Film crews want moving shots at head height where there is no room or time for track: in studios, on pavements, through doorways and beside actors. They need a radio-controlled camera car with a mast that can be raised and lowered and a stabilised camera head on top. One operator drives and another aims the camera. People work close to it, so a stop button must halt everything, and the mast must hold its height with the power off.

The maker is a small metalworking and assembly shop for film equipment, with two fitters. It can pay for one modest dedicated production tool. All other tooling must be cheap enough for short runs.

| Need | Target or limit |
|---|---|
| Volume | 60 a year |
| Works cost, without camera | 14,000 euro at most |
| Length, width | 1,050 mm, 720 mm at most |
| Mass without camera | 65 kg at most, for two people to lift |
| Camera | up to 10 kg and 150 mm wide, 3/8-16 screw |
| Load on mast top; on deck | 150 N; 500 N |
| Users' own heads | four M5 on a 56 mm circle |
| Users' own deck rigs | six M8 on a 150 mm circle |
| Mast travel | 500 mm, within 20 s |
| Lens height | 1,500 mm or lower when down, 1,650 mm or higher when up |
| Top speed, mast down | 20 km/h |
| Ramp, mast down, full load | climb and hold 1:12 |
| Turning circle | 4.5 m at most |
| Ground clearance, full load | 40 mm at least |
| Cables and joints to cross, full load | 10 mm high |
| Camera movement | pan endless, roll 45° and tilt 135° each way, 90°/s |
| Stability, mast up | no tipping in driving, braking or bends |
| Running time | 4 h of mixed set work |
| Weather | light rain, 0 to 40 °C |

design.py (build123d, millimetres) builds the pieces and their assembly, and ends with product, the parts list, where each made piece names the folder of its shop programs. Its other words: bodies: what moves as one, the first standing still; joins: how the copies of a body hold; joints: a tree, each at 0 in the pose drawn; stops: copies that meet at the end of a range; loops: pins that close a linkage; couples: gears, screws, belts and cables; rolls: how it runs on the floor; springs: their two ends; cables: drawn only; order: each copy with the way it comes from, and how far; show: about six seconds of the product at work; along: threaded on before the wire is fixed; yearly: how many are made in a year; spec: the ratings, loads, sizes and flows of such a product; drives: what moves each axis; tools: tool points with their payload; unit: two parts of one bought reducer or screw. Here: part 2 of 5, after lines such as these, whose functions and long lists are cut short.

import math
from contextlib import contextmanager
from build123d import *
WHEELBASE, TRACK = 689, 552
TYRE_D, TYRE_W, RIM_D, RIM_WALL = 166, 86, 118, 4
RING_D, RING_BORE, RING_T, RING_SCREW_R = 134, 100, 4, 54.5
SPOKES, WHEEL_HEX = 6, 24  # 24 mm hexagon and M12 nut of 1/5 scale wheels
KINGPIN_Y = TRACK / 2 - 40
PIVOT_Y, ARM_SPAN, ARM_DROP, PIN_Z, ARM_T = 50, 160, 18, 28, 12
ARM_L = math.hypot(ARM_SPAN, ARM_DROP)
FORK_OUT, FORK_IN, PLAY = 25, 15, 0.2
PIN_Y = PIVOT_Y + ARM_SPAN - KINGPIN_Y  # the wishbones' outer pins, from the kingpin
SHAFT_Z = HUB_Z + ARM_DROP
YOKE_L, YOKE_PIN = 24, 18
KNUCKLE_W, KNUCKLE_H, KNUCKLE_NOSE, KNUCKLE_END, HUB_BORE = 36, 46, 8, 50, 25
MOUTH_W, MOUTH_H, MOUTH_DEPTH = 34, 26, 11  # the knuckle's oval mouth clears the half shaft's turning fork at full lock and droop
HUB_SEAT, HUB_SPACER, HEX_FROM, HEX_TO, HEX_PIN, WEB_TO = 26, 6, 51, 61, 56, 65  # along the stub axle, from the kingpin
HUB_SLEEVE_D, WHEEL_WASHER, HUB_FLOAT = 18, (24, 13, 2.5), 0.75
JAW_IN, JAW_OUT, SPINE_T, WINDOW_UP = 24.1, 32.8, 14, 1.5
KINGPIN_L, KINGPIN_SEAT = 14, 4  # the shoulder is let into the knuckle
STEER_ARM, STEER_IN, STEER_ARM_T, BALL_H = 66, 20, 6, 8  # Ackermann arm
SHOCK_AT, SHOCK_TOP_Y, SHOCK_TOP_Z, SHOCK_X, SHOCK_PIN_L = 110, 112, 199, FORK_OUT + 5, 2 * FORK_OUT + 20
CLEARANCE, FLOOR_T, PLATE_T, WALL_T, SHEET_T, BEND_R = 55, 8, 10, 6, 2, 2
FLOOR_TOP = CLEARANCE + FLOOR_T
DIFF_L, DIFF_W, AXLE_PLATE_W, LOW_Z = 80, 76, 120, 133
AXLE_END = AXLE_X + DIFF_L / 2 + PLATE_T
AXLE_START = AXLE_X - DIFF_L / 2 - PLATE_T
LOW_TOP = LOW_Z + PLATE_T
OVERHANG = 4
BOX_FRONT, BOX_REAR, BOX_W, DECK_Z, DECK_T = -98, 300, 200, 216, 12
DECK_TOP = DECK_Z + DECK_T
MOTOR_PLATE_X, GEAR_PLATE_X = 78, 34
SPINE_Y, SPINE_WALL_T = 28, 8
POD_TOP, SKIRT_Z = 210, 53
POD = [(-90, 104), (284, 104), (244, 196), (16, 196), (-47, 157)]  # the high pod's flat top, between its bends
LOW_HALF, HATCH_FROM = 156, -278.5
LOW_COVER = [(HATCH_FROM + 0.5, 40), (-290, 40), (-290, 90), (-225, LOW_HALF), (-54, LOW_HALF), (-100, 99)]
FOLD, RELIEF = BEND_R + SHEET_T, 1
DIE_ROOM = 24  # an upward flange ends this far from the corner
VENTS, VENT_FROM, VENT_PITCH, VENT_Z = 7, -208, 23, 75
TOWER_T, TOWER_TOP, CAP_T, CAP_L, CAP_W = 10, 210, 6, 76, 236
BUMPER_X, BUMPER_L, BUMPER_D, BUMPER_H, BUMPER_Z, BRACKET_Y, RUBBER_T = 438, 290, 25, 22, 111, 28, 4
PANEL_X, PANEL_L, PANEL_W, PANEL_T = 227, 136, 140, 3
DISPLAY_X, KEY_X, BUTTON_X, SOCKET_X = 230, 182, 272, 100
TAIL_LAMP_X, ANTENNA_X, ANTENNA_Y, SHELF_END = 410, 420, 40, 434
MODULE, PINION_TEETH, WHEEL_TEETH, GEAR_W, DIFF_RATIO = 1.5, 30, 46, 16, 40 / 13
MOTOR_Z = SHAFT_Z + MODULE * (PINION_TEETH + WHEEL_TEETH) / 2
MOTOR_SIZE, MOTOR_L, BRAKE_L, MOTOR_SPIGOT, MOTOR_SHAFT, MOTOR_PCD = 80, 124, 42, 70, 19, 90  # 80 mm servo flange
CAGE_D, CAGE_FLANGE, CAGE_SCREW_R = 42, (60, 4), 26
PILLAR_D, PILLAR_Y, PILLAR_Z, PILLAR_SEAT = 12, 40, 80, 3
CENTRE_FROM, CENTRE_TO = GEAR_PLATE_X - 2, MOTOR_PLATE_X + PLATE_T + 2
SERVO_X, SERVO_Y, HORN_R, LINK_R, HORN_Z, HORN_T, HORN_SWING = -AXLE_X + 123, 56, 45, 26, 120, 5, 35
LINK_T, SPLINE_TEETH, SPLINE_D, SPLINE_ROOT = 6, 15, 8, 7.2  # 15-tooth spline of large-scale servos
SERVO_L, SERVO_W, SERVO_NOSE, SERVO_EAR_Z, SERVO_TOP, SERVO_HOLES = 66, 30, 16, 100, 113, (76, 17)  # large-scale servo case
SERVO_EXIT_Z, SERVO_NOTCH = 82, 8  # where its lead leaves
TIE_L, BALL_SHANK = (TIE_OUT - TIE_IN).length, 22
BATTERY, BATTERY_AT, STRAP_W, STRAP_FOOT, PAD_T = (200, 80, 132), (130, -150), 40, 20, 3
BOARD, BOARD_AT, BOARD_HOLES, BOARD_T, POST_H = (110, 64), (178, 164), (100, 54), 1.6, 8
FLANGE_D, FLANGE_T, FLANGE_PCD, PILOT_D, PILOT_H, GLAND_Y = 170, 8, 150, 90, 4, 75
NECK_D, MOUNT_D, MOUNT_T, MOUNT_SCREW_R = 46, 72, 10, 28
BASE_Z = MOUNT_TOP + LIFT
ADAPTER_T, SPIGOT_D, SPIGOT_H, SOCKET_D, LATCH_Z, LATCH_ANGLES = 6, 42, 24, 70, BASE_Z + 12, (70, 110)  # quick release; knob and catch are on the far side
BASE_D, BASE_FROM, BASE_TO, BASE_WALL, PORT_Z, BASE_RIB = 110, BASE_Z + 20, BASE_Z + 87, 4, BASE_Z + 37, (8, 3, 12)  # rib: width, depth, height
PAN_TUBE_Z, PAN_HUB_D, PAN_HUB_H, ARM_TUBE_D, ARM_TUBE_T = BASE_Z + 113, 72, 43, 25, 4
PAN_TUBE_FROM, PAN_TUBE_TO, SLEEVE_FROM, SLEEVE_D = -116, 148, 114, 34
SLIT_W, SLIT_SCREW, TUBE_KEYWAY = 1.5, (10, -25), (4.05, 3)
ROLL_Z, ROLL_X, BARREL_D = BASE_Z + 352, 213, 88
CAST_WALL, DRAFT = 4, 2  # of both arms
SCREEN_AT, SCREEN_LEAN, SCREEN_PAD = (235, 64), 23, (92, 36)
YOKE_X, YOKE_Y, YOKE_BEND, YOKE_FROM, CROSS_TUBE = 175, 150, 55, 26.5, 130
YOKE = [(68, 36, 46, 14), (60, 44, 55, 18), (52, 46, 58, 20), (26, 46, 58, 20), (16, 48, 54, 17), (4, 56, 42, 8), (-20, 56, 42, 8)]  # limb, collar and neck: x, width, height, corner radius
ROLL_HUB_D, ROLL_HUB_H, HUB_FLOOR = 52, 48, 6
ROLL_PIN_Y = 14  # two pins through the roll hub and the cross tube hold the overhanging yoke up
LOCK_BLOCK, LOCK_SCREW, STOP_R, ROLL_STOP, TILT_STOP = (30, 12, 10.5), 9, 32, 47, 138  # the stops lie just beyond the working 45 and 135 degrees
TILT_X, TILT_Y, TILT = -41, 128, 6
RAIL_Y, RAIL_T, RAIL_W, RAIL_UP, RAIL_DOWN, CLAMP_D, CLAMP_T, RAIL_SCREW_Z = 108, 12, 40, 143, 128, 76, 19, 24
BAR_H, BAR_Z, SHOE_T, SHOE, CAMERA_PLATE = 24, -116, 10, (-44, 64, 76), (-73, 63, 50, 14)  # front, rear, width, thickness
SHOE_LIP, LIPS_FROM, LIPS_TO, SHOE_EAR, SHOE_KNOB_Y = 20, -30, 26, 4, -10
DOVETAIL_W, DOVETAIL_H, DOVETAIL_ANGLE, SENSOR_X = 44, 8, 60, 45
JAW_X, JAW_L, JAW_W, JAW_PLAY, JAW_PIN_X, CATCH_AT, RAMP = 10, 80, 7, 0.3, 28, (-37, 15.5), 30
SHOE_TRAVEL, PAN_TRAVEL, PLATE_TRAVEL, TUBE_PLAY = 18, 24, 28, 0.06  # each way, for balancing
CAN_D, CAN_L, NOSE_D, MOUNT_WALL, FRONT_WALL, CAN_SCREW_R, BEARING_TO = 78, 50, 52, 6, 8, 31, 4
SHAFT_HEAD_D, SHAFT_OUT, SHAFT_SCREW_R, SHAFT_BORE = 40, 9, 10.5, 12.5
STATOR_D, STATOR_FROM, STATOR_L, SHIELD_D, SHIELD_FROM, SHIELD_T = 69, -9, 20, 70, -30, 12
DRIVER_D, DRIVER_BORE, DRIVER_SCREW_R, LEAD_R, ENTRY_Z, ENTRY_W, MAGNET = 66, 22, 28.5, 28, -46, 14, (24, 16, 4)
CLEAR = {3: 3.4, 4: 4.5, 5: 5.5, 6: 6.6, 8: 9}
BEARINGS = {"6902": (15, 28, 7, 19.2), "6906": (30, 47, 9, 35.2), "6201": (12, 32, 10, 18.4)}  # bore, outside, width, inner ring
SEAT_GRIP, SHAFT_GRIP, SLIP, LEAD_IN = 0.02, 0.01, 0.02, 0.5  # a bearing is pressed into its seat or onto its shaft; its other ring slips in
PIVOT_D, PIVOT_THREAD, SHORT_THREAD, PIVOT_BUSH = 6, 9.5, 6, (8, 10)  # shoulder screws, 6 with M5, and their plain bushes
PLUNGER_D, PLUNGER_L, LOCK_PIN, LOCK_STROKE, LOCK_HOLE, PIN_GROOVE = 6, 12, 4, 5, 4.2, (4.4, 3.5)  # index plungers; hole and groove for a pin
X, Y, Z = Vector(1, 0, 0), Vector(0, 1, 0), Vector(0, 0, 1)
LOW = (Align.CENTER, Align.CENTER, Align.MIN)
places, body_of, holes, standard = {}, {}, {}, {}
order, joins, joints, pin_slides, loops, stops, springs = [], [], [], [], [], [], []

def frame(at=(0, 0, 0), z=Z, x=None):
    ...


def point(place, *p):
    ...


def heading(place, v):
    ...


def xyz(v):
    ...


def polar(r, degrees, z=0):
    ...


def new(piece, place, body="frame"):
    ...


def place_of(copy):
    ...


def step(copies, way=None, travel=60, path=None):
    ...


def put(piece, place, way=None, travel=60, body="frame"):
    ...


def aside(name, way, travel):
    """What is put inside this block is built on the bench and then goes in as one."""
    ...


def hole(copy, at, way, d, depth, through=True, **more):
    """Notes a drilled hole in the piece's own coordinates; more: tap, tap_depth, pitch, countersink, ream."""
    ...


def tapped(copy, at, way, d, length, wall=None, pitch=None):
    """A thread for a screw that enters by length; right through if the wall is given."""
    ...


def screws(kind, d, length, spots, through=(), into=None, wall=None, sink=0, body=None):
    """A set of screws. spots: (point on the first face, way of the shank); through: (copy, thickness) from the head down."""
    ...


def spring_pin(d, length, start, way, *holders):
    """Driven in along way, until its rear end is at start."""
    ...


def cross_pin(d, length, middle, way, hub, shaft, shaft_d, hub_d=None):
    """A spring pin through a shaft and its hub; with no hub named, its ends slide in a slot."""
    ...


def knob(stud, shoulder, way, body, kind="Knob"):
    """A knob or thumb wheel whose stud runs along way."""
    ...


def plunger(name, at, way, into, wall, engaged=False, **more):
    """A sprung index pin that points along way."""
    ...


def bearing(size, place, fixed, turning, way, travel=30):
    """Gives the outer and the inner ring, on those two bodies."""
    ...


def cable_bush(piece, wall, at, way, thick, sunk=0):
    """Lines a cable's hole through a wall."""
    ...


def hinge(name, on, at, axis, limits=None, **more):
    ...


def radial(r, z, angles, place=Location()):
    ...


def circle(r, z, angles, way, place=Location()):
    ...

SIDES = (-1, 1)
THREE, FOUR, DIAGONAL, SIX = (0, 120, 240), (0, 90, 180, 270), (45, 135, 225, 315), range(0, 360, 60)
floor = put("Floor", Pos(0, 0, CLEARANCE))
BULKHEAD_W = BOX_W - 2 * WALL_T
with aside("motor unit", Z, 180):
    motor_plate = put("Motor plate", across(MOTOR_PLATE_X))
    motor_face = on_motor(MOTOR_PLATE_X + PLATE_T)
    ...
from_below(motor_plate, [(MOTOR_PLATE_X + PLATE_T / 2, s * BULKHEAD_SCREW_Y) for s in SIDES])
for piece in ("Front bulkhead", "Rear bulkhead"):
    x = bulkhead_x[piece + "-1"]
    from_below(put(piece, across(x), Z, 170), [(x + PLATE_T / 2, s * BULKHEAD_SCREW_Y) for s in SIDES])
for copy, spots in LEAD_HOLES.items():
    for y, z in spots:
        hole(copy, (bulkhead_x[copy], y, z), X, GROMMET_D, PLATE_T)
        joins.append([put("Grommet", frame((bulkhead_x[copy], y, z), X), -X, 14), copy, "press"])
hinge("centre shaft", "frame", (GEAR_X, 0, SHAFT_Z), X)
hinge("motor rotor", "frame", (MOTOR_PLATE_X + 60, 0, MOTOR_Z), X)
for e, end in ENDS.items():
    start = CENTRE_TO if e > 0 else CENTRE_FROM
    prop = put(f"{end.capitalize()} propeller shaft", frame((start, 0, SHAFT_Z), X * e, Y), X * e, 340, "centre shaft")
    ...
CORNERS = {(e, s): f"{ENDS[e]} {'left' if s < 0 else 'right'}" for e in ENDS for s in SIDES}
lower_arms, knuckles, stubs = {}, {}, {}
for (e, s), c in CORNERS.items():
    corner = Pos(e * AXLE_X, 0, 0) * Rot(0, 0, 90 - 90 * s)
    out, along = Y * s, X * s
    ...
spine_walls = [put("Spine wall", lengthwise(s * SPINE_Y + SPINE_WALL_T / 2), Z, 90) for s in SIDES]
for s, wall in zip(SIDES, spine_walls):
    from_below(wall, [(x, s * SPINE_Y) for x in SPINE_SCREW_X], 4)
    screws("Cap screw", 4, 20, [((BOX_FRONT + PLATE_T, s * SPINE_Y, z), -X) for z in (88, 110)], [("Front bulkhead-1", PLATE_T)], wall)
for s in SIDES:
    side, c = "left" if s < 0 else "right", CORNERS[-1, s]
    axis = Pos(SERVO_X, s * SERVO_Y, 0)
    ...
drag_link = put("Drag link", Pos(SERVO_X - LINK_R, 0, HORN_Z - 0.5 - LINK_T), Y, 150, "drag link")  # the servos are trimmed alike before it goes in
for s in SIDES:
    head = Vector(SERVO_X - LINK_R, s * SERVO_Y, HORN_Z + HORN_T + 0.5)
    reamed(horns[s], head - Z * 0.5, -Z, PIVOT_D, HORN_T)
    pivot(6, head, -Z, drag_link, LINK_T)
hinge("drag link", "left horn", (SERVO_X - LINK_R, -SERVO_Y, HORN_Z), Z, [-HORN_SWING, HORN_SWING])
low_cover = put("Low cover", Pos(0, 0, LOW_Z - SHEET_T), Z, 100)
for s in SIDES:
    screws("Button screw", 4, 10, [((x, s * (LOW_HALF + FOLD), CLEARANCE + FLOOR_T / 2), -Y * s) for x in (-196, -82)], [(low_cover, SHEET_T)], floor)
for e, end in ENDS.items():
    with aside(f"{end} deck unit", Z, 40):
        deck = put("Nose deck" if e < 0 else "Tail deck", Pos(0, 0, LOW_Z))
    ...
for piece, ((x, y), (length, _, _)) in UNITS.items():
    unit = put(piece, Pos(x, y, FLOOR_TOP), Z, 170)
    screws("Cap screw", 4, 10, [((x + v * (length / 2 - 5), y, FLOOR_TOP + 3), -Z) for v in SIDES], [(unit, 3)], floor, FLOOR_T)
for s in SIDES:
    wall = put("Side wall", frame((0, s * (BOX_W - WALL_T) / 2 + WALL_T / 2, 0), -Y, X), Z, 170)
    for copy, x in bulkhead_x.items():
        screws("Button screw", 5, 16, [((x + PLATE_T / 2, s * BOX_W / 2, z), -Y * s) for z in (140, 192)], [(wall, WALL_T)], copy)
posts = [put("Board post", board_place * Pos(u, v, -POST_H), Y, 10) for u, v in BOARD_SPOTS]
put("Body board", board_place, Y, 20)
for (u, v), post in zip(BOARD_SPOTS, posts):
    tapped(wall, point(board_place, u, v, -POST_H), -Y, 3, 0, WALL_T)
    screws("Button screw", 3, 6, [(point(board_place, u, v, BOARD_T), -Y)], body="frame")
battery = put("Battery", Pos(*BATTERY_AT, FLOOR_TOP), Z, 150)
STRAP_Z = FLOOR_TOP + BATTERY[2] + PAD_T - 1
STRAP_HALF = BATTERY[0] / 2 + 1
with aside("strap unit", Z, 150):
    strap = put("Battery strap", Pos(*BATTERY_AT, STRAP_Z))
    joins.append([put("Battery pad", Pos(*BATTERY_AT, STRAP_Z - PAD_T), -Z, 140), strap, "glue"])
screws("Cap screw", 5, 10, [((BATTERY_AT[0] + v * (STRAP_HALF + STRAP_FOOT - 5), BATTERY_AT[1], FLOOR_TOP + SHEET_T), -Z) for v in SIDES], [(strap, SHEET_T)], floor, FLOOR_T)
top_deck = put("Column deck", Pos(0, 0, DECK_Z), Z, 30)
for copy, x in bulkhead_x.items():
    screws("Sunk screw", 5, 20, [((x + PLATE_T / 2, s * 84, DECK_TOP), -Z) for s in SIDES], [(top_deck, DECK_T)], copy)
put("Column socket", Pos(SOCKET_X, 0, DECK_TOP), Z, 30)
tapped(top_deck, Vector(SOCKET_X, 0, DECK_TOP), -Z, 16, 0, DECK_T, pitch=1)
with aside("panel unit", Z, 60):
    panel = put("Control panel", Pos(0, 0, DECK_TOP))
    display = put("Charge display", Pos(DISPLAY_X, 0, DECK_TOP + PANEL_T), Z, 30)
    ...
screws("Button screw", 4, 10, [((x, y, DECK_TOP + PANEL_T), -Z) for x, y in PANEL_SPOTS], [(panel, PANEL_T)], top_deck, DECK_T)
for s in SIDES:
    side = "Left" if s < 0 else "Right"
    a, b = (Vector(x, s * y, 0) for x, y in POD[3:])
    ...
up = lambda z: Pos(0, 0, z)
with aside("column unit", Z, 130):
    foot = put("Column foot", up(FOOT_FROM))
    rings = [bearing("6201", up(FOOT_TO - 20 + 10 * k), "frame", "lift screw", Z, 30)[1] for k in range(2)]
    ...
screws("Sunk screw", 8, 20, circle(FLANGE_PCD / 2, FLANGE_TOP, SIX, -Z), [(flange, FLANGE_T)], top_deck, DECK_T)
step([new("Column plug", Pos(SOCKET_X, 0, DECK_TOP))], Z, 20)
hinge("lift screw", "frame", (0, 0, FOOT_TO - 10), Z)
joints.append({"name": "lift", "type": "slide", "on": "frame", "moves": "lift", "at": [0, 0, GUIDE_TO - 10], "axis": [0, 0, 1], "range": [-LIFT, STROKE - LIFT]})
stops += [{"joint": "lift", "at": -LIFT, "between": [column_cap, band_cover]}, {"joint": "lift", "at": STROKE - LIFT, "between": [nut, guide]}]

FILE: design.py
# ---- Wheels
for (e, s), c in CORNERS.items():
    seat, wheel = place_of(stubs[e, s]), f"{c} wheel"
    middle, out = seat * Pos(0, 0, TRACK / 2 - KINGPIN_Y), Y * s
    with aside(f"{c} wheel unit", out, 110):
        rim = put("Rim", middle, body=wheel)
        hole(rim, point(middle, 0, 0, TYRE_W / 2), -out, HUB_SLEEVE_D + 0.25, TRACK / 2 + TYRE_W / 2 - KINGPIN_Y - HEX_TO)
        joins.append([put("Tyre", middle, out, 100, wheel), rim, "glue"])
        ring = put("Bead ring", middle * Pos(0, 0, TYRE_W / 2 - RING_T), out, 10, wheel)
        screws("Sunk screw", 3, 10, circle(RING_SCREW_R, TYRE_W / 2, SIX, -Z, middle), [(ring, RING_T)], rim)
    put("Wheel washer", seat * Pos(0, 0, WEB_TO), out, 22, wheel)
    put("Wheel nut", seat * Pos(0, 0, WEB_TO + WHEEL_WASHER[2]), out, 20, wheel)


# ---- Gimbal
def motor_module(name, face, fixed, turning, carrier, slip_ring=False):
    """Builds one direct-drive module and screws it to the carrier's wall. Its leads are then laid in the open notch, which looks along the face's x, and the lid shuts it."""
    at, back, width = (lambda z: face * Pos(0, 0, z)), heading(face, -Z), BEARINGS["6906"][2]
    with aside(f"{name} motor unit", back, 80):
        can = put("Motor housing", face, body=fixed)
        with aside(f"{name} shaft unit", back, 70):
            shaft = put("Motor shaft", face, body=turning)
            locating, front = bearing("6906", at(BEARING_TO - width), fixed, turning, back, 55)
        stator = put("Gimbal stator", at(STATOR_FROM - STATOR_L), back, 50, fixed)
        rotor = put("Gimbal rotor", at(SHIELD_FROM), back, 50, turning)
        _, rear = bearing("6906", at(SHIELD_FROM - width), fixed, turning, back, 25)  # it floats in the shield
        with aside(f"{name} shield unit", back, 30):
            shield = put("End shield", at(SHIELD_FROM - SHIELD_T), body=fixed)
            cable_bush("Long cable bush", shield, point(face, -LEAD_R, 0, SHIELD_FROM), back, SHIELD_T)
        screws("Sunk screw", 3, 10, radial(CAN_D / 2, SHIELD_FROM - SHIELD_T / 2, (30, 150, 270), face), [(can, (CAN_D - SHIELD_D) / 2)], shield, sink=0.2)
    screws("Sunk screw", 4, 12, circle(CAN_SCREW_R, MOUNT_WALL, DIAGONAL, -Z, face), [(carrier, MOUNT_WALL)], can, FRONT_WALL)
    put("Driver board", at(SHIELD_FROM - SHIELD_T) * Rot(180, 0, 0), back, 15, fixed)
    magnet = put("Encoder magnet", at(2 - CAN_L), back, 10, turning)
    joins.extend([[front, shaft, "press"], [rear, shaft, "press"], [locating, can, "glue"], [stator, can, "glue"], [rotor, shaft, "glue"], [magnet, shaft, "glue"]])
    if slip_ring:
        barrel, tip = new("Slip ring barrel", at(2 - CAN_L), turning), new("Slip ring stem", at(2 - CAN_L), fixed)
        step([barrel, tip], back, 30)
        joins.append([barrel, shaft, "glue"])
    lid = put("Pan motor lid" if slip_ring else "Motor lid", at(-CAN_L), back, 16, fixed)
    if slip_ring:  # a rubber bush keeps the stem from turning, and lets the lid come off
        bush = put("Cable bush", at(-CAN_L - 4.3), back, 8, fixed)
        joins.extend([[bush, lid, "glue"], [tip, bush, "press"]])
    spots = circle(DRIVER_SCREW_R, -CAN_L - 4, (90, 210, 330), Z, face)
    screws("Sunk screw", 3, 16, spots, [(lid, CAN_L + 4 + SHIELD_FROM - SHIELD_T - BOARD_T)], None)
    for spot, way in circle(DRIVER_SCREW_R, SHIELD_FROM - SHIELD_T, (90, 210, 330), Z, face):
        tapped(shield, spot, way, 3, 0, SHIELD_T)
    return shaft, stator, rotor


def on_output(face, shaft, piece, body, kind="Cap screw", floor_t=HUB_FLOOR, length=16):
    """Screws a hub to the head of a module's shaft; six M4 keep that face shut up to 130 N m."""
    hub = put(piece, face * Pos(0, 0, MOUNT_WALL + 1), heading(face, Z), 12, body)
    screws(kind, 4, length, circle(SHAFT_SCREW_R, SHAFT_OUT + floor_t, [a + 30 for a in SIX], -Z, face), [(hub, floor_t)], shaft)
    return hub


def axis_lock(name, face, carrier, hub, hub_d, settings):
    """A block beside the hub, along the face's x, whose plunger drops into a hole of the hub."""
    _, width, height = LOCK_BLOCK
    place, axis = face * Pos((hub_d + width + 1) / 2, 0, MOUNT_WALL), heading(face, Z)
    holder = put("Lock block", place, axis, 3, body_of[carrier])
    screws("Sunk screw", 4, 16, [(point(place, 0, v * LOCK_SCREW, height), -axis) for v in SIDES], [(holder, height)], carrier, MOUNT_WALL + 3)
    plunger(f"{name} lock", point(place, width / 2, 0, height / 2), heading(face, -X), holder, width)
    for spot, way in radial(hub_d / 2, MOUNT_WALL + height / 2, settings, face):
        hole(hub, spot, way, LOCK_HOLE, LOCK_STROKE, False)
    return holder


pan_face = up(BASE_TO - MOUNT_WALL)
roll_face = frame((ROLL_X, 0, ROLL_Z), -X, -Z)
tilt_faces = {s: frame((TILT_X, s * TILT_Y, ROLL_Z), -Y * s, X) for s in SIDES}
cradle = Pos(TILT_X, 0, ROLL_Z) * Rot(0, TILT, 0)
# The adapter stays on the column, or on a tower cap. The gimbal lifts off its spigot when the knob is eased and the catch is pulled.
adapter = put("Mount adapter", up(BASE_Z), Z, 10, "lift")
screws("Sunk screw", 5, 16, circle(MOUNT_SCREW_R, BASE_Z + ADAPTER_T, FOUR, -Z), [(adapter, ADAPTER_T)], mount, MOUNT_T)
gimbal_foot = put("Gimbal foot", up(BASE_Z), Z, SPIGOT_H, "lift")
(clamp_at, clamp_way), (catch_at, catch_way) = radial(SOCKET_D / 2, LATCH_Z, LATCH_ANGLES)
SOCKET_WALL = (SOCKET_D - SPIGOT_D) / 2
tapped(gimbal_foot, clamp_at, clamp_way, 5, 0, SOCKET_WALL)
knob(32, clamp_at + clamp_way * (SOCKET_WALL - 32), clamp_way, "lift")
plunger("mount catch", catch_at, catch_way, gimbal_foot, SOCKET_WALL, engaged=True)
hole(adapter, catch_at + catch_way * SOCKET_WALL, catch_way, LOCK_HOLE, LOCK_STROKE, False)
PORTS, PACK_Z, PACK_LUG_T, PACK_LUG_Z, PACK_LUG_AT = (225, 315), BASE_Z + 44, 2.5, 13, 43
OUTLET_Z, INLET_Z = BASE_TO - MOUNT_WALL + ENTRY_Z, PACK_Z + 8  # of the gimbal's converter
with aside("gimbal base unit", Z, 30):
    base = put("Gimbal base", up(BASE_FROM), body="lift")
    for piece, a, d, pitch in (*(("Power port", a, 9, 0.5) for a in PORTS), ("Gimbal button", 180, 10, 0.75), ("Head socket", 90, 8, 1)):
        put(piece, frame(polar(BASE_D / 2, a, PORT_Z), polar(1, a)), polar(1, a), 15, "lift")
        tapped(base, polar(BASE_D / 2, a, PORT_Z), -polar(1, a), d, 0, BASE_WALL + 0.5, pitch)
    for z in (OUTLET_Z, INLET_Z):
        cable_bush("Cable bush", base, Vector(BASE_D / 2, 0, z), -X, BASE_WALL + 0.5, 0.2)
    with aside("gimbal supply unit", X, 30):
        pack_box = put("Gimbal supply box", up(PACK_Z), body="lift")
        put("Gimbal converter", up(PACK_Z), -X, 45, "lift")
    screws("Button screw", 3, 6, radial(BASE_D / 2 + PACK_LUG_T, PACK_Z + PACK_LUG_Z, (-PACK_LUG_AT, PACK_LUG_AT)), [(pack_box, PACK_LUG_T)], base, BASE_WALL)
    pan_shaft, pan_stator, pan_rotor = motor_module("pan", pan_face, "lift", "gimbal pan", base, slip_ring=True)
screws("Sunk screw", 4, 10, radial(BASE_D / 2, BASE_FROM + 6, (60, 120, 240, 300)), [(base, BASE_WALL)], gimbal_foot, 8)
for place in head_sockets:
    put("Head plug", place, heading(place, Z), 8, "lift")
pan_hub = on_output(pan_face, pan_shaft, "Pan hub", "gimbal pan")
axis_lock("pan", pan_face * Rot(0, 0, 90), base, pan_hub, PAN_HUB_D, FOUR)  # on the far side
hole(pan_hub, Vector(PAN_HUB_D / 2, 0, PAN_TUBE_Z), -X, ARM_TUBE_D - 0.25, PAN_HUB_D, ream=ARM_TUBE_D)
with aside("pan arm unit", X, 170):
    pan_arm = put("Pan arm", up(PAN_TUBE_Z), body="gimbal pan")
    pan_tube = put("Pan tube", frame((0, 0, PAN_TUBE_Z), X, Z), -X, 60, "gimbal pan")
    cross_pin(5, 32, Vector((SLEEVE_FROM + PAN_TUBE_TO) / 2, 0, PAN_TUBE_Z), Z, pan_arm, pan_tube, ARM_TUBE_D, SLEEVE_D)
    screen_place = up(PAN_TUBE_Z) * Pos(SCREEN_AT[0], 0, SCREEN_AT[1]) * Rot(0, 90 + SCREEN_LEAN, 0)
    hole(pan_arm, screen_place.position, heading(screen_place, -Z), 10, CAST_WALL)  # for the screen's lead
    joins += [[pan_tube, pan_arm, "glue"], [put("Gimbal screen", screen_place, heading(screen_place, Z), 10, "gimbal pan"), pan_arm, "glue"]]
    roll_shaft, roll_stator, roll_rotor = motor_module("roll", roll_face, "gimbal pan", "gimbal roll", pan_arm)
standard["Dog screw M6x16"] = ("Dog screw", 6, 16)
for v in SIDES:  # the dogs stay in the tube's closed keyway: with the clamp eased it slides, but cannot turn or come out
    tapped(pan_hub, Vector(v * PAN_TRAVEL, 30, PAN_TUBE_Z), -Y, 6, 0, 19)
    put("Dog screw M6x16", frame((v * PAN_TRAVEL, ARM_TUBE_D / 2 + 13 + PLAY, PAN_TUBE_Z), Y), Y, 24, "gimbal pan")
HUB_TOP, ABOVE_SLIT = BASE_TO + 1 + PAN_HUB_H, BASE_TO + 1 + PAN_HUB_H - PAN_TUBE_Z
screws("Sunk screw", 5, 30, [((v * SLIT_SCREW[0], SLIT_SCREW[1], HUB_TOP), -Z) for v in SIDES], [(pan_hub, ABOVE_SLIT)], pan_hub)
joins.append([pan_hub, pan_tube, "clamp"])
joins.append([put("Tube cap", frame((PAN_TUBE_FROM, 0, PAN_TUBE_Z), -X), -X, 15, "gimbal pan"), pan_tube, "press"])
joins.append([put("Hub cap", up(HUB_TOP), Z, 10, "gimbal pan"), pan_hub, "press"])
roll_hub = on_output(roll_face, roll_shaft, "Roll hub", "gimbal roll")
roll_lock_face = roll_face * Rot(0, 0, -90)  # on the far side
roll_block = axis_lock("roll", roll_lock_face, pan_arm, roll_hub, ROLL_HUB_D, [0])
BLOCK_END = Vector((ROLL_HUB_D + LOCK_BLOCK[1] + 1) / 2, (LOCK_BLOCK[0] - LOCK_BLOCK[1]) / 2)  # centre of the round end that a stop pin meets
STOP_PIN_ANGLE = ROLL_STOP + math.degrees(math.atan2(BLOCK_END.Y, BLOCK_END.X) + math.asin((LOCK_BLOCK[1] + 5.06) / 2 / BLOCK_END.length))
for v, (spot, way) in zip(SIDES, radial(ROLL_HUB_D / 2, MOUNT_WALL + 7.5, (-STOP_PIN_ANGLE, STOP_PIN_ANGLE), roll_lock_face)):
    hole(roll_hub, spot, way, 5, 8, False)
    stops.append({"joint": "gimbal roll", "at": v * ROLL_STOP, "between": [spring_pin(5, 18, spot - way * 10, way, roll_hub), roll_block]})
hole(roll_hub, Vector(YOKE_X, -ROLL_HUB_D / 2, ROLL_Z), Y, ARM_TUBE_D - 0.25, ROLL_HUB_D, ream=ARM_TUBE_D)
cross_tube = put("Cross tube", frame((YOKE_X, 0, ROLL_Z), Y, X), Y, 130, "gimbal roll")
hole(cross_tube, Vector(YOKE_X + ARM_TUBE_D / 2, 0, ROLL_Z), -X, 10, ARM_TUBE_T + 2)
for s in SIDES:
    cross_pin(5, 40, Vector(YOKE_X, s * ROLL_PIN_Y, ROLL_Z), -Z, roll_hub, cross_tube, ARM_TUBE_D, ROLL_HUB_D)
joins.append([put("Hub cap", roll_face * Pos(0, 0, MOUNT_WALL + 1 + ROLL_HUB_H), -X, 10, "gimbal roll"), roll_hub, "press"])
clamps, tilt_motors, yoke_arms = {}, {}, {}
for s in SIDES:  # both arms are bonded and pinned with a mandrel through their motor pilots, which puts these in line
    yoke_arms[s] = put("Yoke arm", up(ROLL_Z) * Rot(90 - 90 * s, 0, 0), Y * s, 50, "gimbal roll")
    joins.append([yoke_arms[s], cross_tube, "glue"])
    cross_pin(5, 40, Vector(YOKE_X, s * (YOKE_FROM + CROSS_TUBE / 2) / 2, ROLL_Z), -Z, yoke_arms[s], cross_tube, ARM_TUBE_D, YOKE[0][2])
for s, face in tilt_faces.items():
    side, yoke, inward = "left" if s < 0 else "right", yoke_arms[s], -Y * s
    hole(yoke, point(face, STOP_R, 0, MOUNT_WALL), -inward, LOCK_PIN, MOUNT_WALL)
    hole(yoke, point(face, -STOP_R, 0, MOUNT_WALL), -inward, LOCK_HOLE, MOUNT_WALL)
    tilt_pin = spring_pin(LOCK_PIN, 10, point(face, STOP_R, 0, 10), -inward, yoke)  # it runs in the rail clamp's groove
    shaft, *tilt_motors[s] = motor_module(f"{side} tilt", face, "gimbal roll", "gimbal tilt", yoke)
    leaning = face * Rot(0, 0, -s * TILT)
    places["Motor shaft"][-1] = leaning
    clamps[s] = on_output(leaning, shaft, "Rail clamp", "gimbal tilt", "Sunk screw", TILT_Y - SHAFT_OUT - RAIL_Y, 20)
    hole(clamps[s], point(leaning, 0, 0, SHAFT_OUT), inward, 8, TILT_Y - SHAFT_OUT - RAIL_Y)
CLAMP_FLOOR = TILT_Y - MOUNT_WALL - 1 - RAIL_Y
plunger("tilt lock", point(cradle, -STOP_R, RAIL_Y, 0), Y, clamps[1], CLAMP_FLOOR, after={"gimbal tilt": -TILT})  # it locks the cradle level
stops += [{"joint": "gimbal tilt", "at": v * TILT_STOP - TILT, "between": [clamps[1], tilt_pin]} for v in SIDES]
with aside("cradle unit", heading(cradle, Z), 180):
    bar = put("Cradle bar", cradle * Pos(0, 0, BAR_Z - BAR_H / 2), body="gimbal tilt")
    rails = {}
    for s in SIDES:
        rail = rails[s] = put("Cradle rail", cradle * frame((0, s * (RAIL_Y - RAIL_T), 0), Y * s, -X * s), Y * s, 20, "gimbal tilt")
        screws("Sunk screw", 5, 25, [(point(cradle, v * 12, s * RAIL_Y, BAR_Z + 2), -Y * s) for v in SIDES], [(rail, RAIL_T)], bar)
    SHOE_Z, down, aft = BAR_Z + BAR_H / 2, heading(cradle, -Z), heading(cradle, X)
    shoe = put("Camera shoe", cradle * Pos(0, 0, SHOE_Z), -down, 30, "gimbal tilt")
    knob(32, point(cradle, 0, 0, SHOE_Z - BAR_H), -down, "gimbal tilt")  # holds the shoe down through the bar's slot
    tapped(shoe, point(cradle, 0, 0, SHOE_Z), -down, 5, 0, SHOE_T)
    knob(12, point(cradle, -RAIL_W / 2 - 12, SHOE_KNOB_Y, BAR_Z - 2.5), aft, "gimbal tilt")  # squares the shoe on the bar
    tapped(shoe, point(cradle, LIPS_FROM, SHOE_KNOB_Y, BAR_Z - 2.5), aft, 5, 0, -LIPS_FROM - RAIL_W / 2 - PLAY)
    sensor = put("Inertial sensor", cradle * Pos(SENSOR_X, 0, SHOE_Z), down, 20, "gimbal tilt")
    screws("Sunk screw", 3, 16, [(point(cradle, SENSOR_X, s * 12, SHOE_Z + SHOE_T), down) for s in SIDES], [(shoe, SHOE_T)], sensor)
    on_shoe, JAW_BACK = cradle * Pos(0, 0, SHOE_Z + SHOE_T), -DOVETAIL_W / 2 - JAW_W
    SHOE_WALL = SHOE[2] / 2 + JAW_BACK - JAW_PLAY
    jaw = put("Clamp jaw", on_shoe * Pos(JAW_X, 0, 0), -down, 12, "gimbal tilt")
    for v in SIDES:  # the jaw slides on two pins
        hole(shoe, point(on_shoe, JAW_X + v * JAW_PIN_X, -SHOE[2] / 2, DOVETAIL_H / 2), Y, 3, SHOE_WALL)
        hole(jaw, point(on_shoe, JAW_X + v * JAW_PIN_X, JAW_BACK, DOVETAIL_H / 2), Y, 3.1, JAW_W - 1, False)
        spring_pin(3, 14, point(on_shoe, JAW_X + v * JAW_PIN_X, -SHOE[2] / 2, DOVETAIL_H / 2), Y, shoe)
for s in SIDES:  # as wide as the rails, so fingers turn them from front and back with the camera on
    for v in SIDES:
        knob(20, point(cradle, 0, s * (RAIL_Y - RAIL_T), v * RAIL_SCREW_Z), Y * s, "gimbal tilt", "Thumb wheel")
        tapped(clamps[s], point(cradle, 0, s * RAIL_Y, v * RAIL_SCREW_Z), Y * s, 5, 0, CLAMP_FLOOR)
camera_plate = put("Camera plate", on_shoe, -aft, 120, "gimbal tilt")
knob(12, point(on_shoe, JAW_X, JAW_BACK - 12, 3), Y, "gimbal tilt")  # presses the jaw on the plate's flank
tapped(shoe, point(on_shoe, JAW_X, -SHOE[2] / 2, 3), Y, 5, 0, SHOE_WALL)
plunger("plate catch", point(cradle, *CATCH_AT, SHOE_Z - SHOE_EAR), -down, shoe, SHOE_EAR + SHOE_T, engaged=True)  # runs in the plate's closed groove
# The camera is balanced by sliding plate, shoe, rails and pan tube; they are listed as set and locked, not as joints
hinge("gimbal pan", "lift", point(pan_face, 0, 0, -20), Z)
hinge("gimbal roll", "gimbal pan", point(roll_face, 0, 0, -20), X, [-ROLL_STOP, ROLL_STOP])
hinge("gimbal tilt", "gimbal roll", point(tilt_faces[-1], 0, 0, -20), Y, [-TILT_STOP - TILT, TILT_STOP - TILT])
joints += pin_slides


# ==== Features that many pieces share

def mirrored(half):
    """An outline that is symmetric about x = 0, from its right half, bottom to top."""
    return [*half, *((-x, y) for x, y in reversed(half) if x)]


def both_sides(half):
    """An outline that is symmetric about y = 0, from its upper half, left to right."""
    return [*((x, -y) for x, y in half if y), *reversed(half)]


def outline(corners, radius=0, plane=Plane.XY):
    with BuildSketch(plane) as sketch:
        Polygon(*corners, align=None)
        if radius:
            fillet(sketch.vertices(), radius)
    return sketch.sketch


def chamfered(profile):
    """The corners of a profile of (r, z) or (r, z, chamfer)."""
    corners = []
    for k, (r, z, *edge) in enumerate(profile):
        here = Vector(r, z)
        for other in (profile[k - 1], profile[(k + 1) % len(profile)]) if edge else ():
            p = here + (Vector(*other[:2]) - here).normalized() * edge[0]
            corners.append((round(p.X, 4), round(p.Y, 4)))
        if not edge:
            corners.append((r, z))
    return corners


def turn(profile, mode=Mode.ADD):
    revolve(outline(chamfered(profile), plane=Plane.XZ), Axis.Z, mode=mode)


def rod(d, z0, z1, plane=Plane.XY, mode=Mode.ADD):
    add(Solid.make_cylinder(d / 2, z1 - z0, plane.offset(z0)), mode=mode)


def lead_in(d, plane):
    """Chamfers the mouth of a bore that runs along the plane's z."""
    add(Solid.make_cone(d / 2 + LEAD_IN, d / 2 - LEAD_IN, 2 * LEAD_IN, plane), mode=Mode.SUBTRACT)


def block(x0, x1, y0, y1, z0, z1, mode=Mode.ADD):
    add(Solid.make_box(x1 - x0, y1 - y0, z1 - z0, Plane((x0, y0, z0))), mode=mode)


ALONG_X, ALONG_Y, CUT = Plane.YZ, Plane.ZX, Mode.SUBTRACT
POINT = math.tan(math.radians(31))  # a 118 degree drill


def drill(piece):
    """Cuts the holes that the layout has noted for the piece; threads at their major diameter."""
    tools = []
    for h in holes.get(piece, []):
        r, depth, lead = h["d"] / 2, h["depth"], -0.5
        wide = h.get("tap", h.get("ream", h["d"])) / 2
        sink = h.get("countersink", 0) / 2
        side = [(sink - lead, lead), (wide, sink - wide)] if sink else [(wide, lead)]
        if h["through"]:
            side += [(wide, depth + 0.5), (0, depth + 0.5)]
        else:
            side += [(wide, h["tap_depth"]), (r, h["tap_depth"])] if "tap" in h else []
            side += [(r, depth), (0, depth + r * POINT)]
        section = Face(Wire.make_polygon([(x, 0, z) for x, z in [(0, lead), *side]]))
        tools.append(Solid.revolve(section, 360, Axis.Z).moved(frame(h["at"], h["along"])))
    if tools:
        add(tools, mode=CUT)


def hexagon(across_flats, z0, z1, mode=Mode.ADD):
    with BuildSketch(Plane.XY.offset(z0)) as sketch:
        RegularPolygon(across_flats / 2, 6, major_radius=False)
    extrude(sketch.sketch, z1 - z0, mode=mode)


def gear_outline(teeth, first):
    """Involute spur teeth, 20 degrees, 0.1 backlash; the first tooth's middle at that angle."""
    pitch_r, pressure = MODULE * teeth / 2, math.radians(20)
    base_r, tip_r, root_r = pitch_r * math.cos(pressure), pitch_r + MODULE, pitch_r - 1.25 * MODULE
    involute = lambda r: math.tan(a := math.acos(min(base_r / r, 1))) - a
    half = lambda r: math.degrees((math.pi * MODULE / 2 - 0.05) / (2 * pitch_r) + involute(pitch_r) - involute(r))
    edges, radii = [], (root_r, pitch_r, tip_r)
    for k in range(teeth):
        a = first + 360 * k / teeth
        rise, fall = ([polar(r, a + v * half(r)) for r in radii] for v in SIDES)
        edges += [Edge.make_three_point_arc(*rise), Edge.make_three_point_arc(rise[-1], polar(tip_r, a), fall[-1]), Edge.make_three_point_arc(*fall[::-1]),
                  Edge.make_three_point_arc(fall[0], polar(root_r, a + 180 / teeth), polar(root_r, a + 360 / teeth - half(root_r)))]
    return Face(Wire(edges))


def flange_frame(a, b):
    """On the underside at a sheet's edge a to b: x outward, y up, z back along the edge."""
    run = (Vector(*b) - Vector(*a)).normalized()
    return Plane(Vector(*b), x_dir=Vector(run.Y, -run.X, 0), z_dir=-run)


def fold(a, b, height, foot=0):
    """A square flange on the edge a to b of an anticlockwise outline; it ends at height above the sheet's underside, or in an outward foot."""
    way = 1 if height > 0 else -1
    mid, r = SHEET_T / 2, BEND_R + SHEET_T / 2
    with BuildSketch(flange_frame(a, b)) as section:
        with BuildLine() as line:
            corners = [(-1, mid), (r, mid), (r, height - way * mid), (r + foot, height - way * mid)] if foot else [(-1, mid), (r, mid), (r, height)]
            FilletPolyline(*corners, radius=r)
        trace(line.line, SHEET_T)
    extrude(section.sketch, math.dist(a, b))


# ==== Frame and body

FLOOR_EDGE = [(-AXLE_END - OVERHANG, 42), (-AXLE_START, 42), (-AXLE_START + 4, 60), (-225, LOW_HALF + BEND_R), (-48, LOW_HALF + BEND_R), (16, POD[2][1] + BEND_R - 0.5),
              (24, POD[2][1] + BEND_R), (243, POD[2][1] + BEND_R), (284, 102), (AXLE_START, 100), (AXLE_START, 42), (AXLE_END + OVERHANG, 42)]


def make_floor():
    with BuildPart() as part:
        extrude(outline(both_sides(FLOOR_EDGE), 3), FLOOR_T)
        drill("Floor")
    return part.part


def bulkhead_outline():
    with BuildSketch() as sketch:
        with Locations((0, (FLOOR_TOP + DECK_Z) / 2)):
            RectangleRounded(BULKHEAD_W, DECK_Z - FLOOR_TOP, 1)
    return sketch.sketch


def make_front_bulkhead():
    with BuildPart() as part:
        with BuildSketch():
            add(bulkhead_outline())
            with Locations((0, SHAFT_Z)):
                Circle(12, mode=CUT)
        extrude(amount=PLATE_T)
        drill("Front bulkhead")
    return part.part


def make_rear_bulkhead():
    with BuildPart() as part:
        with BuildSketch():
            add(bulkhead_outline())
            with Locations((0, SHAFT_Z)):
                Circle(12, mode=CUT)
        extrude(amount=PLATE_T)
        drill("Rear bulkhead")
    return part.part


CENTRE_SEATS = [((0, SHAFT_Z), BEARINGS["6902"][1] + SLIP, BEARINGS["6902"][2]), *(((s * PILLAR_Y, PILLAR_Z), PILLAR_D, PILLAR_SEAT) for s in SIDES)]


def bearing_seat():
    """For a 6902 bearing of the centre differential and for both pillars, from the plate's face at z = 0."""
    rod(24, 0, PLATE_T, Plane((0, SHAFT_Z, 0)), CUT)
    for at, d, depth in CENTRE_SEATS:
        rod(d, 0, depth, Plane((*at, 0)), CUT)
        lead_in(d, Plane((*at, 0)))


def make_motor_plate():
    with BuildPart() as part:
        with BuildSketch():
            add(bulkhead_outline())
            with Locations((0, MOTOR_Z)):
                Circle(MOTOR_SPIGOT / 2 + 0.02, mode=CUT)
            with Locations(*((s * 60, 142) for s in SIDES)):
                RectangleRounded(30, 100, 10, mode=CUT)
        extrude(amount=PLATE_T)
        bearing_seat()
        drill("Motor plate")
    return part.part


def make_gear_plate():
    with BuildPart() as part:
        extrude(outline(mirrored([(PILLAR_Y + 11, PILLAR_Z - 11), (PILLAR_Y + 11, PILLAR_Z + 11), (14, SHAFT_Z + 22)]), 4), PLATE_T)
        bearing_seat()
        drill("Gear plate")
    return part.part


def make_side_wall():
    with BuildPart() as part:
        with BuildSketch():
            with Locations(((BOX_FRONT + AXLE_START) / 2, (FLOOR_TOP + DECK_Z) / 2)):
                RectangleRounded(AXLE_START - BOX_FRONT, DECK_Z - FLOOR_TOP, 1)
            with Locations((4, 138)):  # ways into the pods
                RectangleRounded(116, 110, 15, mode=CUT)
            with Locations((186, 102)):
                RectangleRounded(160, 46, 15, mode=CUT)
            with Locations(BOARD_AT):
                RectangleRounded(80, 44, 12, mode=CUT)
        extrude(amount=WALL_T)
        drill("Side wall")
    return part.part


def make_spine_wall():
    notch = (SERVO_X - HORN_R - 13, SERVO_X - 4, HORN_Z - 22)
    top = LOW_Z - SHEET_T
    with BuildPart() as part:
        with BuildSketch():
            add(outline([(-AXLE_START, FLOOR_TOP), (BOX_FRONT, FLOOR_TOP), (BOX_FRONT, top), (notch[1], top), (notch[1], notch[2]), (notch[0], notch[2]), (notch[0], LOW_Z), (-AXLE_START, LOW_Z)], 2))
            with Locations((-160, 97)):
                SlotOverall(70, 36, mode=CUT)
        extrude(amount=SPINE_WALL_T)
        drill("Spine wall")
    return part.part

AXLE_PLATE = mirrored([(AXLE_PLATE_W / 2, FLOOR_TOP), (AXLE_PLATE_W / 2, LOW_Z + 6), (DIFF_W / 2 + 2, LOW_Z + 6), (DIFF_W / 2 + 2, LOW_Z)])


def make_outer_axle_plate():
    with BuildPart() as part:
        extrude(outline(AXLE_PLATE, 1.5), PLATE_T)
        drill("Outer axle plate")
    return part.part


def make_inner_axle_plate():
    with BuildPart() as part:
        with BuildSketch():
            add(outline(AXLE_PLATE, 1.5))
            with Locations((0, SHAFT_Z)):
                Circle(10, mode=CUT)
        extrude(amount=PLATE_T)
        drill("Inner axle plate")
    return part.part


def make_nose_deck():
    with BuildPart() as part:
        extrude(outline(both_sides([(-AXLE_END, DIFF_W / 2), (HATCH_FROM - 0.5, DIFF_W / 2)]), 3), PLATE_T)
        drill("Nose deck")
    return part.part


def make_servo_hatch():
    with BuildPart() as part:
        extrude(outline(both_sides([(HATCH_FROM, DIFF_W / 2), (HATCH_FROM + 12, 50), (BOX_FRONT - 0.5, 50)]), 3), PLATE_T)
        drill("Servo hatch")
    return part.part


def make_tail_deck():
    with BuildPart() as part:
        extrude(outline(both_sides([(AXLE_START, DIFF_W / 2), (AXLE_END + 6, DIFF_W / 2), (AXLE_END + 16, 52), (SHELF_END, 52)]), 3), PLATE_T)
        drill("Tail deck")
    return part.part


def make_shock_tower():
    with BuildPart() as part:
        with BuildSketch():
            add(outline(mirrored([(DIFF_W / 2, LOW_TOP), (DIFF_W / 2, LOW_TOP + 12), (62, 180), (SHOCK_TOP_Y + 7, SHOCK_TOP_Z - 5), (SHOCK_TOP_Y + 7, TOWER_TOP)]), 3))
            add(outline(mirrored([(17, LOW_TOP + 8), (17, LOW_TOP + 22), (42, 188), (42, TOWER_TOP - 12)]), 4), mode=CUT)
        extrude(amount=TOWER_T)
        drill("Shock tower")
    return part.part


def make_tower_cap():
    with BuildPart() as part:
        with BuildSketch():
            RectangleRounded(CAP_L, CAP_W, 5)
            Circle(10.3, mode=CUT)  # for the mount adapter's pilot
            with Locations(*((0, s * 72) for s in SIDES)):
                SlotOverall(56, 18, rotation=90, mode=CUT)
        extrude(amount=CAP_T)
        drill("Tower cap")
    return part.part


def make_bumper_bracket():
    reach = BUMPER_X - AXLE_END
    with BuildPart() as part:
        with BuildSketch():
            add(outline([(0, 74), (14, 74), (reach, BUMPER_Z - BUMPER_H / 2), (reach, BUMPER_Z + BUMPER_H / 2), (20, LOW_Z), (0, LOW_Z)], 2))
            with Locations((16, 103)):
                Circle(7, mode=CUT)
        extrude(amount=PLATE_T)
        drill("Bumper bracket")
    return part.part


def make_bumper():
    with BuildPart() as part:
        Box(BUMPER_D, BUMPER_L, BUMPER_H)
        fillet(part.edges().filter_by(Axis.Y), 2)
        drill("Bumper")
    return part.part


def make_bumper_strip():
    with BuildPart() as part:
        with BuildSketch():
            RectangleRounded(BUMPER_L - 2, BUMPER_H - 4, 3)
        extrude(amount=RUBBER_T)
    return part.part


def make_column_deck():
    with BuildPart() as part:
        with BuildSketch():
            with Locations(((BOX_FRONT - OVERHANG + BOX_REAR) / 2, 0)):
                RectangleRounded(BOX_REAR - BOX_FRONT + OVERHANG, BOX_W, 4)
            Circle(PILOT_D / 2 + 0.2, mode=CUT)
            with Locations((0, GLAND_Y / 2)):  # for the column's lead
                SlotCenterToCenter(GLAND_Y, 18, rotation=90, mode=CUT)
            with Locations((PANEL_X, 0)):
                RectangleRounded(PANEL_L - 18, PANEL_W - 36, 8, mode=CUT)
        extrude(amount=DECK_T)
        drill("Column deck")
    return part.part


DISPLAY_CUTOUT = (46, 26)


def make_control_panel():
    with BuildPart() as part:
        with BuildSketch():
            with Locations((PANEL_X, 0)):
                RectangleRounded(PANEL_L, PANEL_W, 6)
            with Locations((DISPLAY_X, 0)):
                RectangleRounded(*DISPLAY_CUTOUT, 1, mode=CUT)
            with Locations(*((x, y) for _, x, y in PANEL_PARTS)):
                Circle(8.1, mode=CUT)
        extrude(amount=PANEL_T)
        drill("Control panel")
    return part.part


# Bent pieces: the flat top, anticlockwise, and the flanges on its edges as (edge, height, foot)
SKIRT = SKIRT_Z - POD_TOP + SHEET_T
LOW_COVER_TOP = both_sides(LOW_COVER)
LOW_COVER_FLANGES = [(k, SKIRT_Z - LOW_Z + SHEET_T, 0) for k in (3, 7)]
STRAP_TOP = [(-STRAP_HALF + BEND_R, -STRAP_W / 2), (STRAP_HALF - BEND_R, -STRAP_W / 2), (STRAP_HALF - BEND_R, STRAP_W / 2), (-STRAP_HALF + BEND_R, STRAP_W / 2)]
STRAP_FLANGES = [(k, FLOOR_TOP - STRAP_Z, STRAP_FOOT) for k in (1, 3)]


def pod_shape(s):
    heights = [DECK_TOP - POD_TOP + SHEET_T, SKIRT, SKIRT, SKIRT, FLOOR_TOP + 1 - POD_TOP + SHEET_T]
    if s > 0:
        return POD, [(k, h, 0) for k, h in enumerate(heights)]
    return [(x, -y) for x, y in [POD[0], *POD[:0:-1]]], [(k, h, 0) for k, h in enumerate(heights[::-1])]


def flange_ends(top, flanges, k):
    """A flange stops short of a corner that it shares with another."""
    a, b, bent = Vector(top[k]), Vector(top[(k + 1) % len(top)]), {edge: height for edge, height, _ in flanges}
    gap = (b - a).normalized() * (DIE_ROOM if bent[k] > 0 else RELIEF)
    return tuple(a + gap * ((k - 1) % len(top) in bent))[:2], tuple(b - gap * ((k + 1) % len(top) in bent))[:2]


def folded(top, flanges):
    extrude(outline(top), SHEET_T)
    for k, height, foot in flanges:
        fold(*flange_ends(top, flanges, k), height, foot)


def make_left_pod():
    with BuildPart() as part:
        folded(*pod_shape(-1))
        drill("Left pod")
    return part.part


def make_right_pod():
    with BuildPart() as part:
        folded(*pod_shape(1))
        drill("Right pod")
    return part.part


VENT, VENT_SPOTS = (12, 4), [(VENT_FROM + k * VENT_PITCH, VENT_Z - LOW_Z + SHEET_T) for k in range(VENTS)]


def make_low_cover():
    with BuildPart() as part:
        folded(LOW_COVER_TOP, LOW_COVER_FLANGES)
        with BuildSketch(Plane.XZ):
            with Locations(*VENT_SPOTS):
                SlotOverall(*VENT)
        extrude(amount=BOX_W, both=True, mode=CUT)
        drill("Low cover")
    return part.part


def make_battery_strap():
    with BuildPart() as part:
        folded(STRAP_TOP, STRAP_FLANGES)
        drill("Battery strap")
    return part.part


def make_battery_pad():
    with BuildPart() as part:
        with BuildSketch():
            RectangleRounded(BATTERY[0] - 20, STRAP_W - 2, 3)
        extrude(amount=PAD_T)
    return part.part


# ==== Suspension, steering and wheels

def wishbone_outline(flank):
    """x along the car, y from the inner pin outward; flank: the outer edge between the two forks."""
    end, root = ARM_T / 2, DIFF_L / 2 - PLAY
    return outline(mirrored([(root - 18, 14), (root - 14, -end), (root, -end), *flank, (FORK_OUT, ARM_L + end), (FORK_IN, ARM_L + end), (FORK_IN, ARM_L - 14)]), 3.5, Plane.XY.offset(-end))


def make_lower_wishbone():
    with BuildPart() as part:
        extrude(wishbone_outline([(DIFF_L / 2 - PLAY, 20), (FORK_OUT, SHOCK_AT - 24)]), ARM_T)
        extrude(outline(mirrored([(26, 26), (14, SHOCK_AT - 16)]), 5, Plane.XY.offset(-ARM_T / 2)), ARM_T, mode=CUT)
        drill("Lower wishbone")
    return part.part


def make_upper_wishbone():
    with BuildPart() as part:
        extrude(wishbone_outline([(DIFF_L / 2 - PLAY, 14), (12, 52), (12, ARM_L - 42), (FORK_OUT, ARM_L - 24)]), ARM_T)
        drill("Upper wishbone")
    return part.part


CARRIER_BACK, CARRIER_TOP = PIN_Y - SPINE_T / 2, PIN_Z + SPINE_T / 2
CLIP_Y = HUB_SEAT + 14 + HUB_SPACER
CLIP_GROOVE = (29.4, 1.3)  # DIN 472 circlip 28


def make_hub_carrier():
    inside = PIN_Y + SPINE_T / 2
    with BuildPart() as part:
        with BuildSketch(Plane.YZ) as side:
            Polygon(*both_sides([(CARRIER_BACK, CARRIER_TOP), (inside, CARRIER_TOP), (inside + 10, JAW_OUT), (9, JAW_OUT), (9, JAW_IN), (inside, JAW_IN)]), align=None)
            fillet(side.vertices().group_by(Axis.X)[0], 6)
            fillet([v for v in side.vertices() if abs(v.X - inside) < 0.01 and abs(v.Y) < PIN_Z], 5.5)
        extrude(amount=FORK_IN - PLAY, both=True)
        drill("Hub carrier")
    return part.part


def hub_bore(start):
    rod(HUB_BORE, start, HUB_SEAT, ALONG_Y, CUT)
    rod(BEARINGS["6902"][1] - SEAT_GRIP, HUB_SEAT, KNUCKLE_END, ALONG_Y, CUT)
    rod(CLIP_GROOVE[0], CLIP_Y, CLIP_Y + CLIP_GROOVE[1], ALONG_Y, CUT)
    lead_in(BEARINGS["6902"][1], Plane((0, KNUCKLE_END, 0), z_dir=-Y))


def make_rear_upright():
    inside = PIN_Y + SPINE_T / 2
    with BuildPart() as part:
        with BuildSketch(Plane.YZ) as side:
            Polygon(*both_sides([(CARRIER_BACK, CARRIER_TOP), (inside + 6, CARRIER_TOP), (HUB_SEAT - 4, 20), (KNUCKLE_END, 20)]), align=None)
            fillet(side.vertices().group_by(Axis.X)[0], 6)
            with Locations((inside + 13, 0)):
                RectangleRounded(26, 36, 7.5, mode=CUT)
        extrude(amount=KNUCKLE_W / 2, both=True)
        for s in SIDES:
            block(*sorted((s * (FORK_IN - PLAY), s * KNUCKLE_W)), CARRIER_BACK, inside + 4, -CARRIER_TOP, CARRIER_TOP, CUT)
        hub_bore(0)
        drill("Rear upright")
    return part.part


def make_knuckle():
    half = KNUCKLE_W / 2
    with BuildPart() as part:
        with BuildSketch() as plan:
            Polygon((-7, -KNUCKLE_NOSE), (7, -KNUCKLE_NOSE), (half, 10), (half, KNUCKLE_END), (-half, KNUCKLE_END), (-half, 10), align=None)
            fillet(plan.vertices().group_by(Axis.Y)[0], 6)
        extrude(amount=KNUCKLE_H / 2, both=True)
        with BuildSketch() as arm:
            add(plan.sketch)
            Polygon((half - 4, 6), (STEER_ARM, -STEER_IN - 11), (STEER_ARM + 11, -STEER_IN - 1), (half - 4, 24), align=None)
            fillet(arm.vertices().sort_by(Axis.X)[-2:], 6)
            fillet([v for v in arm.vertices() if v.X > 10 and 0 < v.Y < 30], 9.5)
        extrude(amount=STEER_ARM_T / 2, both=True)
        hub_bore(-10)
        with BuildSketch(Plane.XZ.offset(KNUCKLE_NOSE)):
            SlotOverall(MOUTH_W, MOUTH_H)
        extrude(amount=-MOUTH_DEPTH, mode=CUT)
        for v in SIDES:
            rod(PIVOT_D, KNUCKLE_H / 2 - KINGPIN_SEAT, KNUCKLE_H / 2, Plane((0, 0, 0), z_dir=Z * v), CUT)
        drill("Knuckle")
    return part.part


def spline_corners(play=0):
    """A servo's output spline."""
    return [xyz(polar((d + play) / 2, 360 * (k + a) / SPLINE_TEETH))[:2] for k in range(SPLINE_TEETH) for d, a in ((SPLINE_ROOT, -0.4), (SPLINE_D, -0.1), (SPLINE_D, 0.1), (SPLINE_ROOT, 0.4))]


def make_servo_horn():
    with BuildPart() as part:
        with BuildSketch():
            with Locations((-HORN_R / 2, 0)):
                SlotCenterToCenter(HORN_R, 15)
            Polygon(*map(tuple, spline_corners(0.06)), align=None, mode=CUT)
        extrude(amount=HORN_T)
        drill("Servo horn")
    return part.part


def make_drag_link():
    with BuildPart() as part:
        with BuildSketch():
            SlotCenterToCenter(2 * SERVO_Y, 11, rotation=90)
        extrude(amount=LINK_T)
        drill("Drag link")
    return part.part


SERVO_BLOCK = (10, SERVO_W, SERVO_EAR_Z - FLOOR_TOP)
NOTCH_ENDS = (SERVO_EXIT_Z - FLOOR_TOP - 2, SERVO_BLOCK[2] + 1)


def make_servo_block():
    with BuildPart() as part:
        Box(*SERVO_BLOCK, align=LOW)
        with BuildSketch(Plane.YZ):  # the servo's lead drops in from above
            with Locations((0, sum(NOTCH_ENDS) / 2)):
                SlotCenterToCenter(NOTCH_ENDS[1] - NOTCH_ENDS[0], SERVO_NOTCH, rotation=90)
        extrude(amount=SERVO_BLOCK[0], both=True, mode=CUT)
        drill("Servo block")
    return part.part


TIE_ROD_L = TIE_L - 2 * (BALL_SHANK - 10)


def make_tie_rod():  # M5 at both ends
    with BuildPart() as part:
        Cylinder(2.5, TIE_ROD_L, align=LOW)
    return part.part


STUB_END, JOURNAL_R, PIN_SLOT = WEB_TO + 18, (BEARINGS["6902"][0] - SLIP) / 2, 4.2
STUB_AXLE = [(0, 11), (4.98, 11, 0.5), (4.98, YOKE_L), (9.5, YOKE_L, 0.3), (9.5, HUB_SEAT, 0.3), (JOURNAL_R, HUB_SEAT), (JOURNAL_R, HEX_TO - 1, 0.5), (6, HEX_TO - 1), (6, STUB_END, 1), (0, STUB_END)]
HUB_SPACER_RING = [(12, 0), (13.97, 0, 0.3), (13.97, HUB_SPACER, 0.3), (12, HUB_SPACER)]
INNER_SPACER_RING = [(7.55, 0, 0.3), (9.5, 0), (9.5, HUB_SPACER), (7.55, HUB_SPACER, 0.3)]
HEX_HUB = [(7.52, CLIP_Y, 0.3), (9.5, CLIP_Y), (9.5, HEX_FROM), (14, HEX_FROM), (14, HEX_TO), (HUB_SLEEVE_D / 2, HEX_TO), (HUB_SLEEVE_D / 2, WEB_TO, 0.3), (7.52, WEB_TO)]
BEAD_RING = [(RING_BORE / 2, 0), (RING_D / 2, 0), (RING_D / 2, RING_T, 2), (RING_BORE / 2, RING_T, 0.8)]


def make_stub_axle():
    with BuildPart() as part:
        turn(STUB_AXLE)
        drill("Stub axle")
    return part.part


def make_hub_spacer():
    with BuildPart() as part:
        turn(HUB_SPACER_RING)
    return part.part


def make_inner_hub_spacer():
    with BuildPart() as part:
        turn(INNER_SPACER_RING)
    return part.part


def pin_slot(plane, z, play):
    """Right through a hub on the z axis: a cross pin drives it, and leaves it free along the axis."""
    with BuildSketch(plane) as slot:
        with Locations((0, z)):
            SlotCenterToCenter(2 * play, PIN_SLOT, rotation=90)
    extrude(slot.sketch, WHEEL_HEX, both=True, mode=CUT)


def make_hex_hub():
    """Its sleeve passes through the rim, so the nut tightens on metal."""
    with BuildPart() as part:
        turn(HEX_HUB)
        hexagon(WHEEL_HEX, 0, STUB_END, Mode.INTERSECT)
        pin_slot(Plane.XZ, HEX_PIN, HUB_FLOAT)
    return part.part


def make_bead_ring():
    with BuildPart() as part:
        turn(BEAD_RING)
        drill("Bead ring")
    return part.part


BEAD_Z, WEB_Z, RIM_DRAFT = TYRE_W / 2 - RING_T, HEX_TO + KINGPIN_Y - TRACK / 2, 0.8
RIM_UNDERSIDE = [(0, WEB_Z), (18, WEB_Z), (RING_BORE / 2, BEAD_Z - RIM_WALL)]


def make_rim():
    r, socket, boss = RIM_D / 2, HEX_TO - HEX_FROM - 1, BEAD_Z - 11
    with BuildPart() as part:
        turn([*RIM_UNDERSIDE, (r - RIM_WALL - RIM_DRAFT, BEAD_Z - RIM_WALL), (r - RIM_WALL, -TYRE_W / 2), (r + 3.8, -TYRE_W / 2), (r + 4, -BEAD_Z), (r, -BEAD_Z),
              (r - RIM_DRAFT, BEAD_Z), (RING_BORE / 2 - 1, BEAD_Z), (17, WEB_Z + RIM_WALL), (0, WEB_Z + RIM_WALL)])
        with BuildSketch(Plane.XY.offset(WEB_Z)) as windows:
            Circle(46)
            Circle(22, mode=CUT)
            with PolarLocations(25, SPOKES):
                Rectangle(50, 13, mode=CUT)
            fillet(windows.vertices(), 3)
        extrude(amount=TYRE_W / 2 - WEB_Z, taper=-1.5, mode=CUT)
        with BuildSketch(Plane.XY.offset(WEB_Z + 1)):
            RegularPolygon(WHEEL_HEX / 2 + RIM_WALL, 6, major_radius=False)
        extrude(amount=-socket - 1, taper=1)
        with BuildSketch(Plane.XY.offset(WEB_Z)):
            RegularPolygon(WHEEL_HEX / 2 + 0.1, 6, major_radius=False)
        extrude(amount=-socket, taper=-0.6, mode=CUT)
        with BuildSketch(Plane.XY.offset(BEAD_Z - 2), mode=Mode.PRIVATE) as ribs:  # a rib under each spoke
            with PolarLocations(36, SPOKES):
                Rectangle(41, 3.4)
        under = outline([(16, WEB_Z - socket + 1), (RING_SCREW_R, boss + 1), (RING_SCREW_R, BEAD_Z - 2), (RING_BORE / 2, BEAD_Z - 2), (16, WEB_Z + 1)], plane=Plane.XZ)
        add(extrude(ribs.sketch, -26, taper=1, mode=Mode.PRIVATE) & revolve(under, Axis.Z, mode=Mode.PRIVATE))
        with BuildSketch(Plane.XY.offset(BEAD_Z - 2)):
            with PolarLocations(RING_SCREW_R - 0.5, SPOKES):
                Circle(3.6)
        extrude(amount=boss - BEAD_Z + 2, taper=1)
        drill("Rim")
    return part.part


# ==== Centre drive

CENTRE_L, PLATES_APART = CENTRE_TO - CENTRE_FROM, MOTOR_PLATE_X - GEAR_PLATE_X - PLATE_T
PILLAR_L = PLATES_APART + 2 * PILLAR_SEAT
GEAR_PILLAR = [(CLEAR[5] / 2, 0), ((PILLAR_D - SLIP) / 2, 0, 0.3), ((PILLAR_D - SLIP) / 2, PILLAR_L, 0.3), (CLEAR[5] / 2, PILLAR_L)]
SPUR_R, PINION_R = (MODULE * (teeth / 2 + 1) for teeth in (WHEEL_TEETH, PINION_TEETH))
SPUR_WHEEL = [(CAGE_D / 2, 0, LEAD_IN), (SPUR_R, 0), (SPUR_R, GEAR_W), (CAGE_D / 2, GEAR_W, LEAD_IN)]
MOTOR_PINION = [(9.51, 0, 0.3), (PINION_R, 0), (PINION_R, GEAR_W), (16, GEAR_W), (16, GEAR_W + 12, 0.5), (9.51, GEAR_W + 12, 0.3)]
KEYWAY = (6, 12.3)  # DIN 6885 key 6 x 6


def make_gear_pillar():
    with BuildPart() as part:
        turn(GEAR_PILLAR)
    return part.part


def cut_teeth(teeth, tip_r, first):
    with BuildSketch() as gaps:
        Circle(tip_r + 1)
        add(gear_outline(teeth, first), mode=CUT)
    extrude(gaps.sketch, GEAR_W, mode=CUT)


def make_spur_wheel():
    with BuildPart() as part:
        turn(SPUR_WHEEL)
        cut_teeth(WHEEL_TEETH, SPUR_R, 90)
        drill("Spur wheel")
    return part.part


def make_motor_pinion():
    with BuildPart() as part:
        turn(MOTOR_PINION)
        cut_teeth(PINION_TEETH, PINION_R, 0)
        block(0, KEYWAY[1], -KEYWAY[0] / 2, KEYWAY[0] / 2, 0, GEAR_W + 12, CUT)
        drill("Motor pinion")
    return part.part


def tube(piece, d, wall, z0, z1):
    with BuildPart() as part:
        with BuildSketch(Plane.XY.offset(z0)):
            Circle(d / 2)
            Circle(d / 2 - wall, mode=CUT)
        extrude(amount=z1 - z0)
        drill(piece)
    return part.part
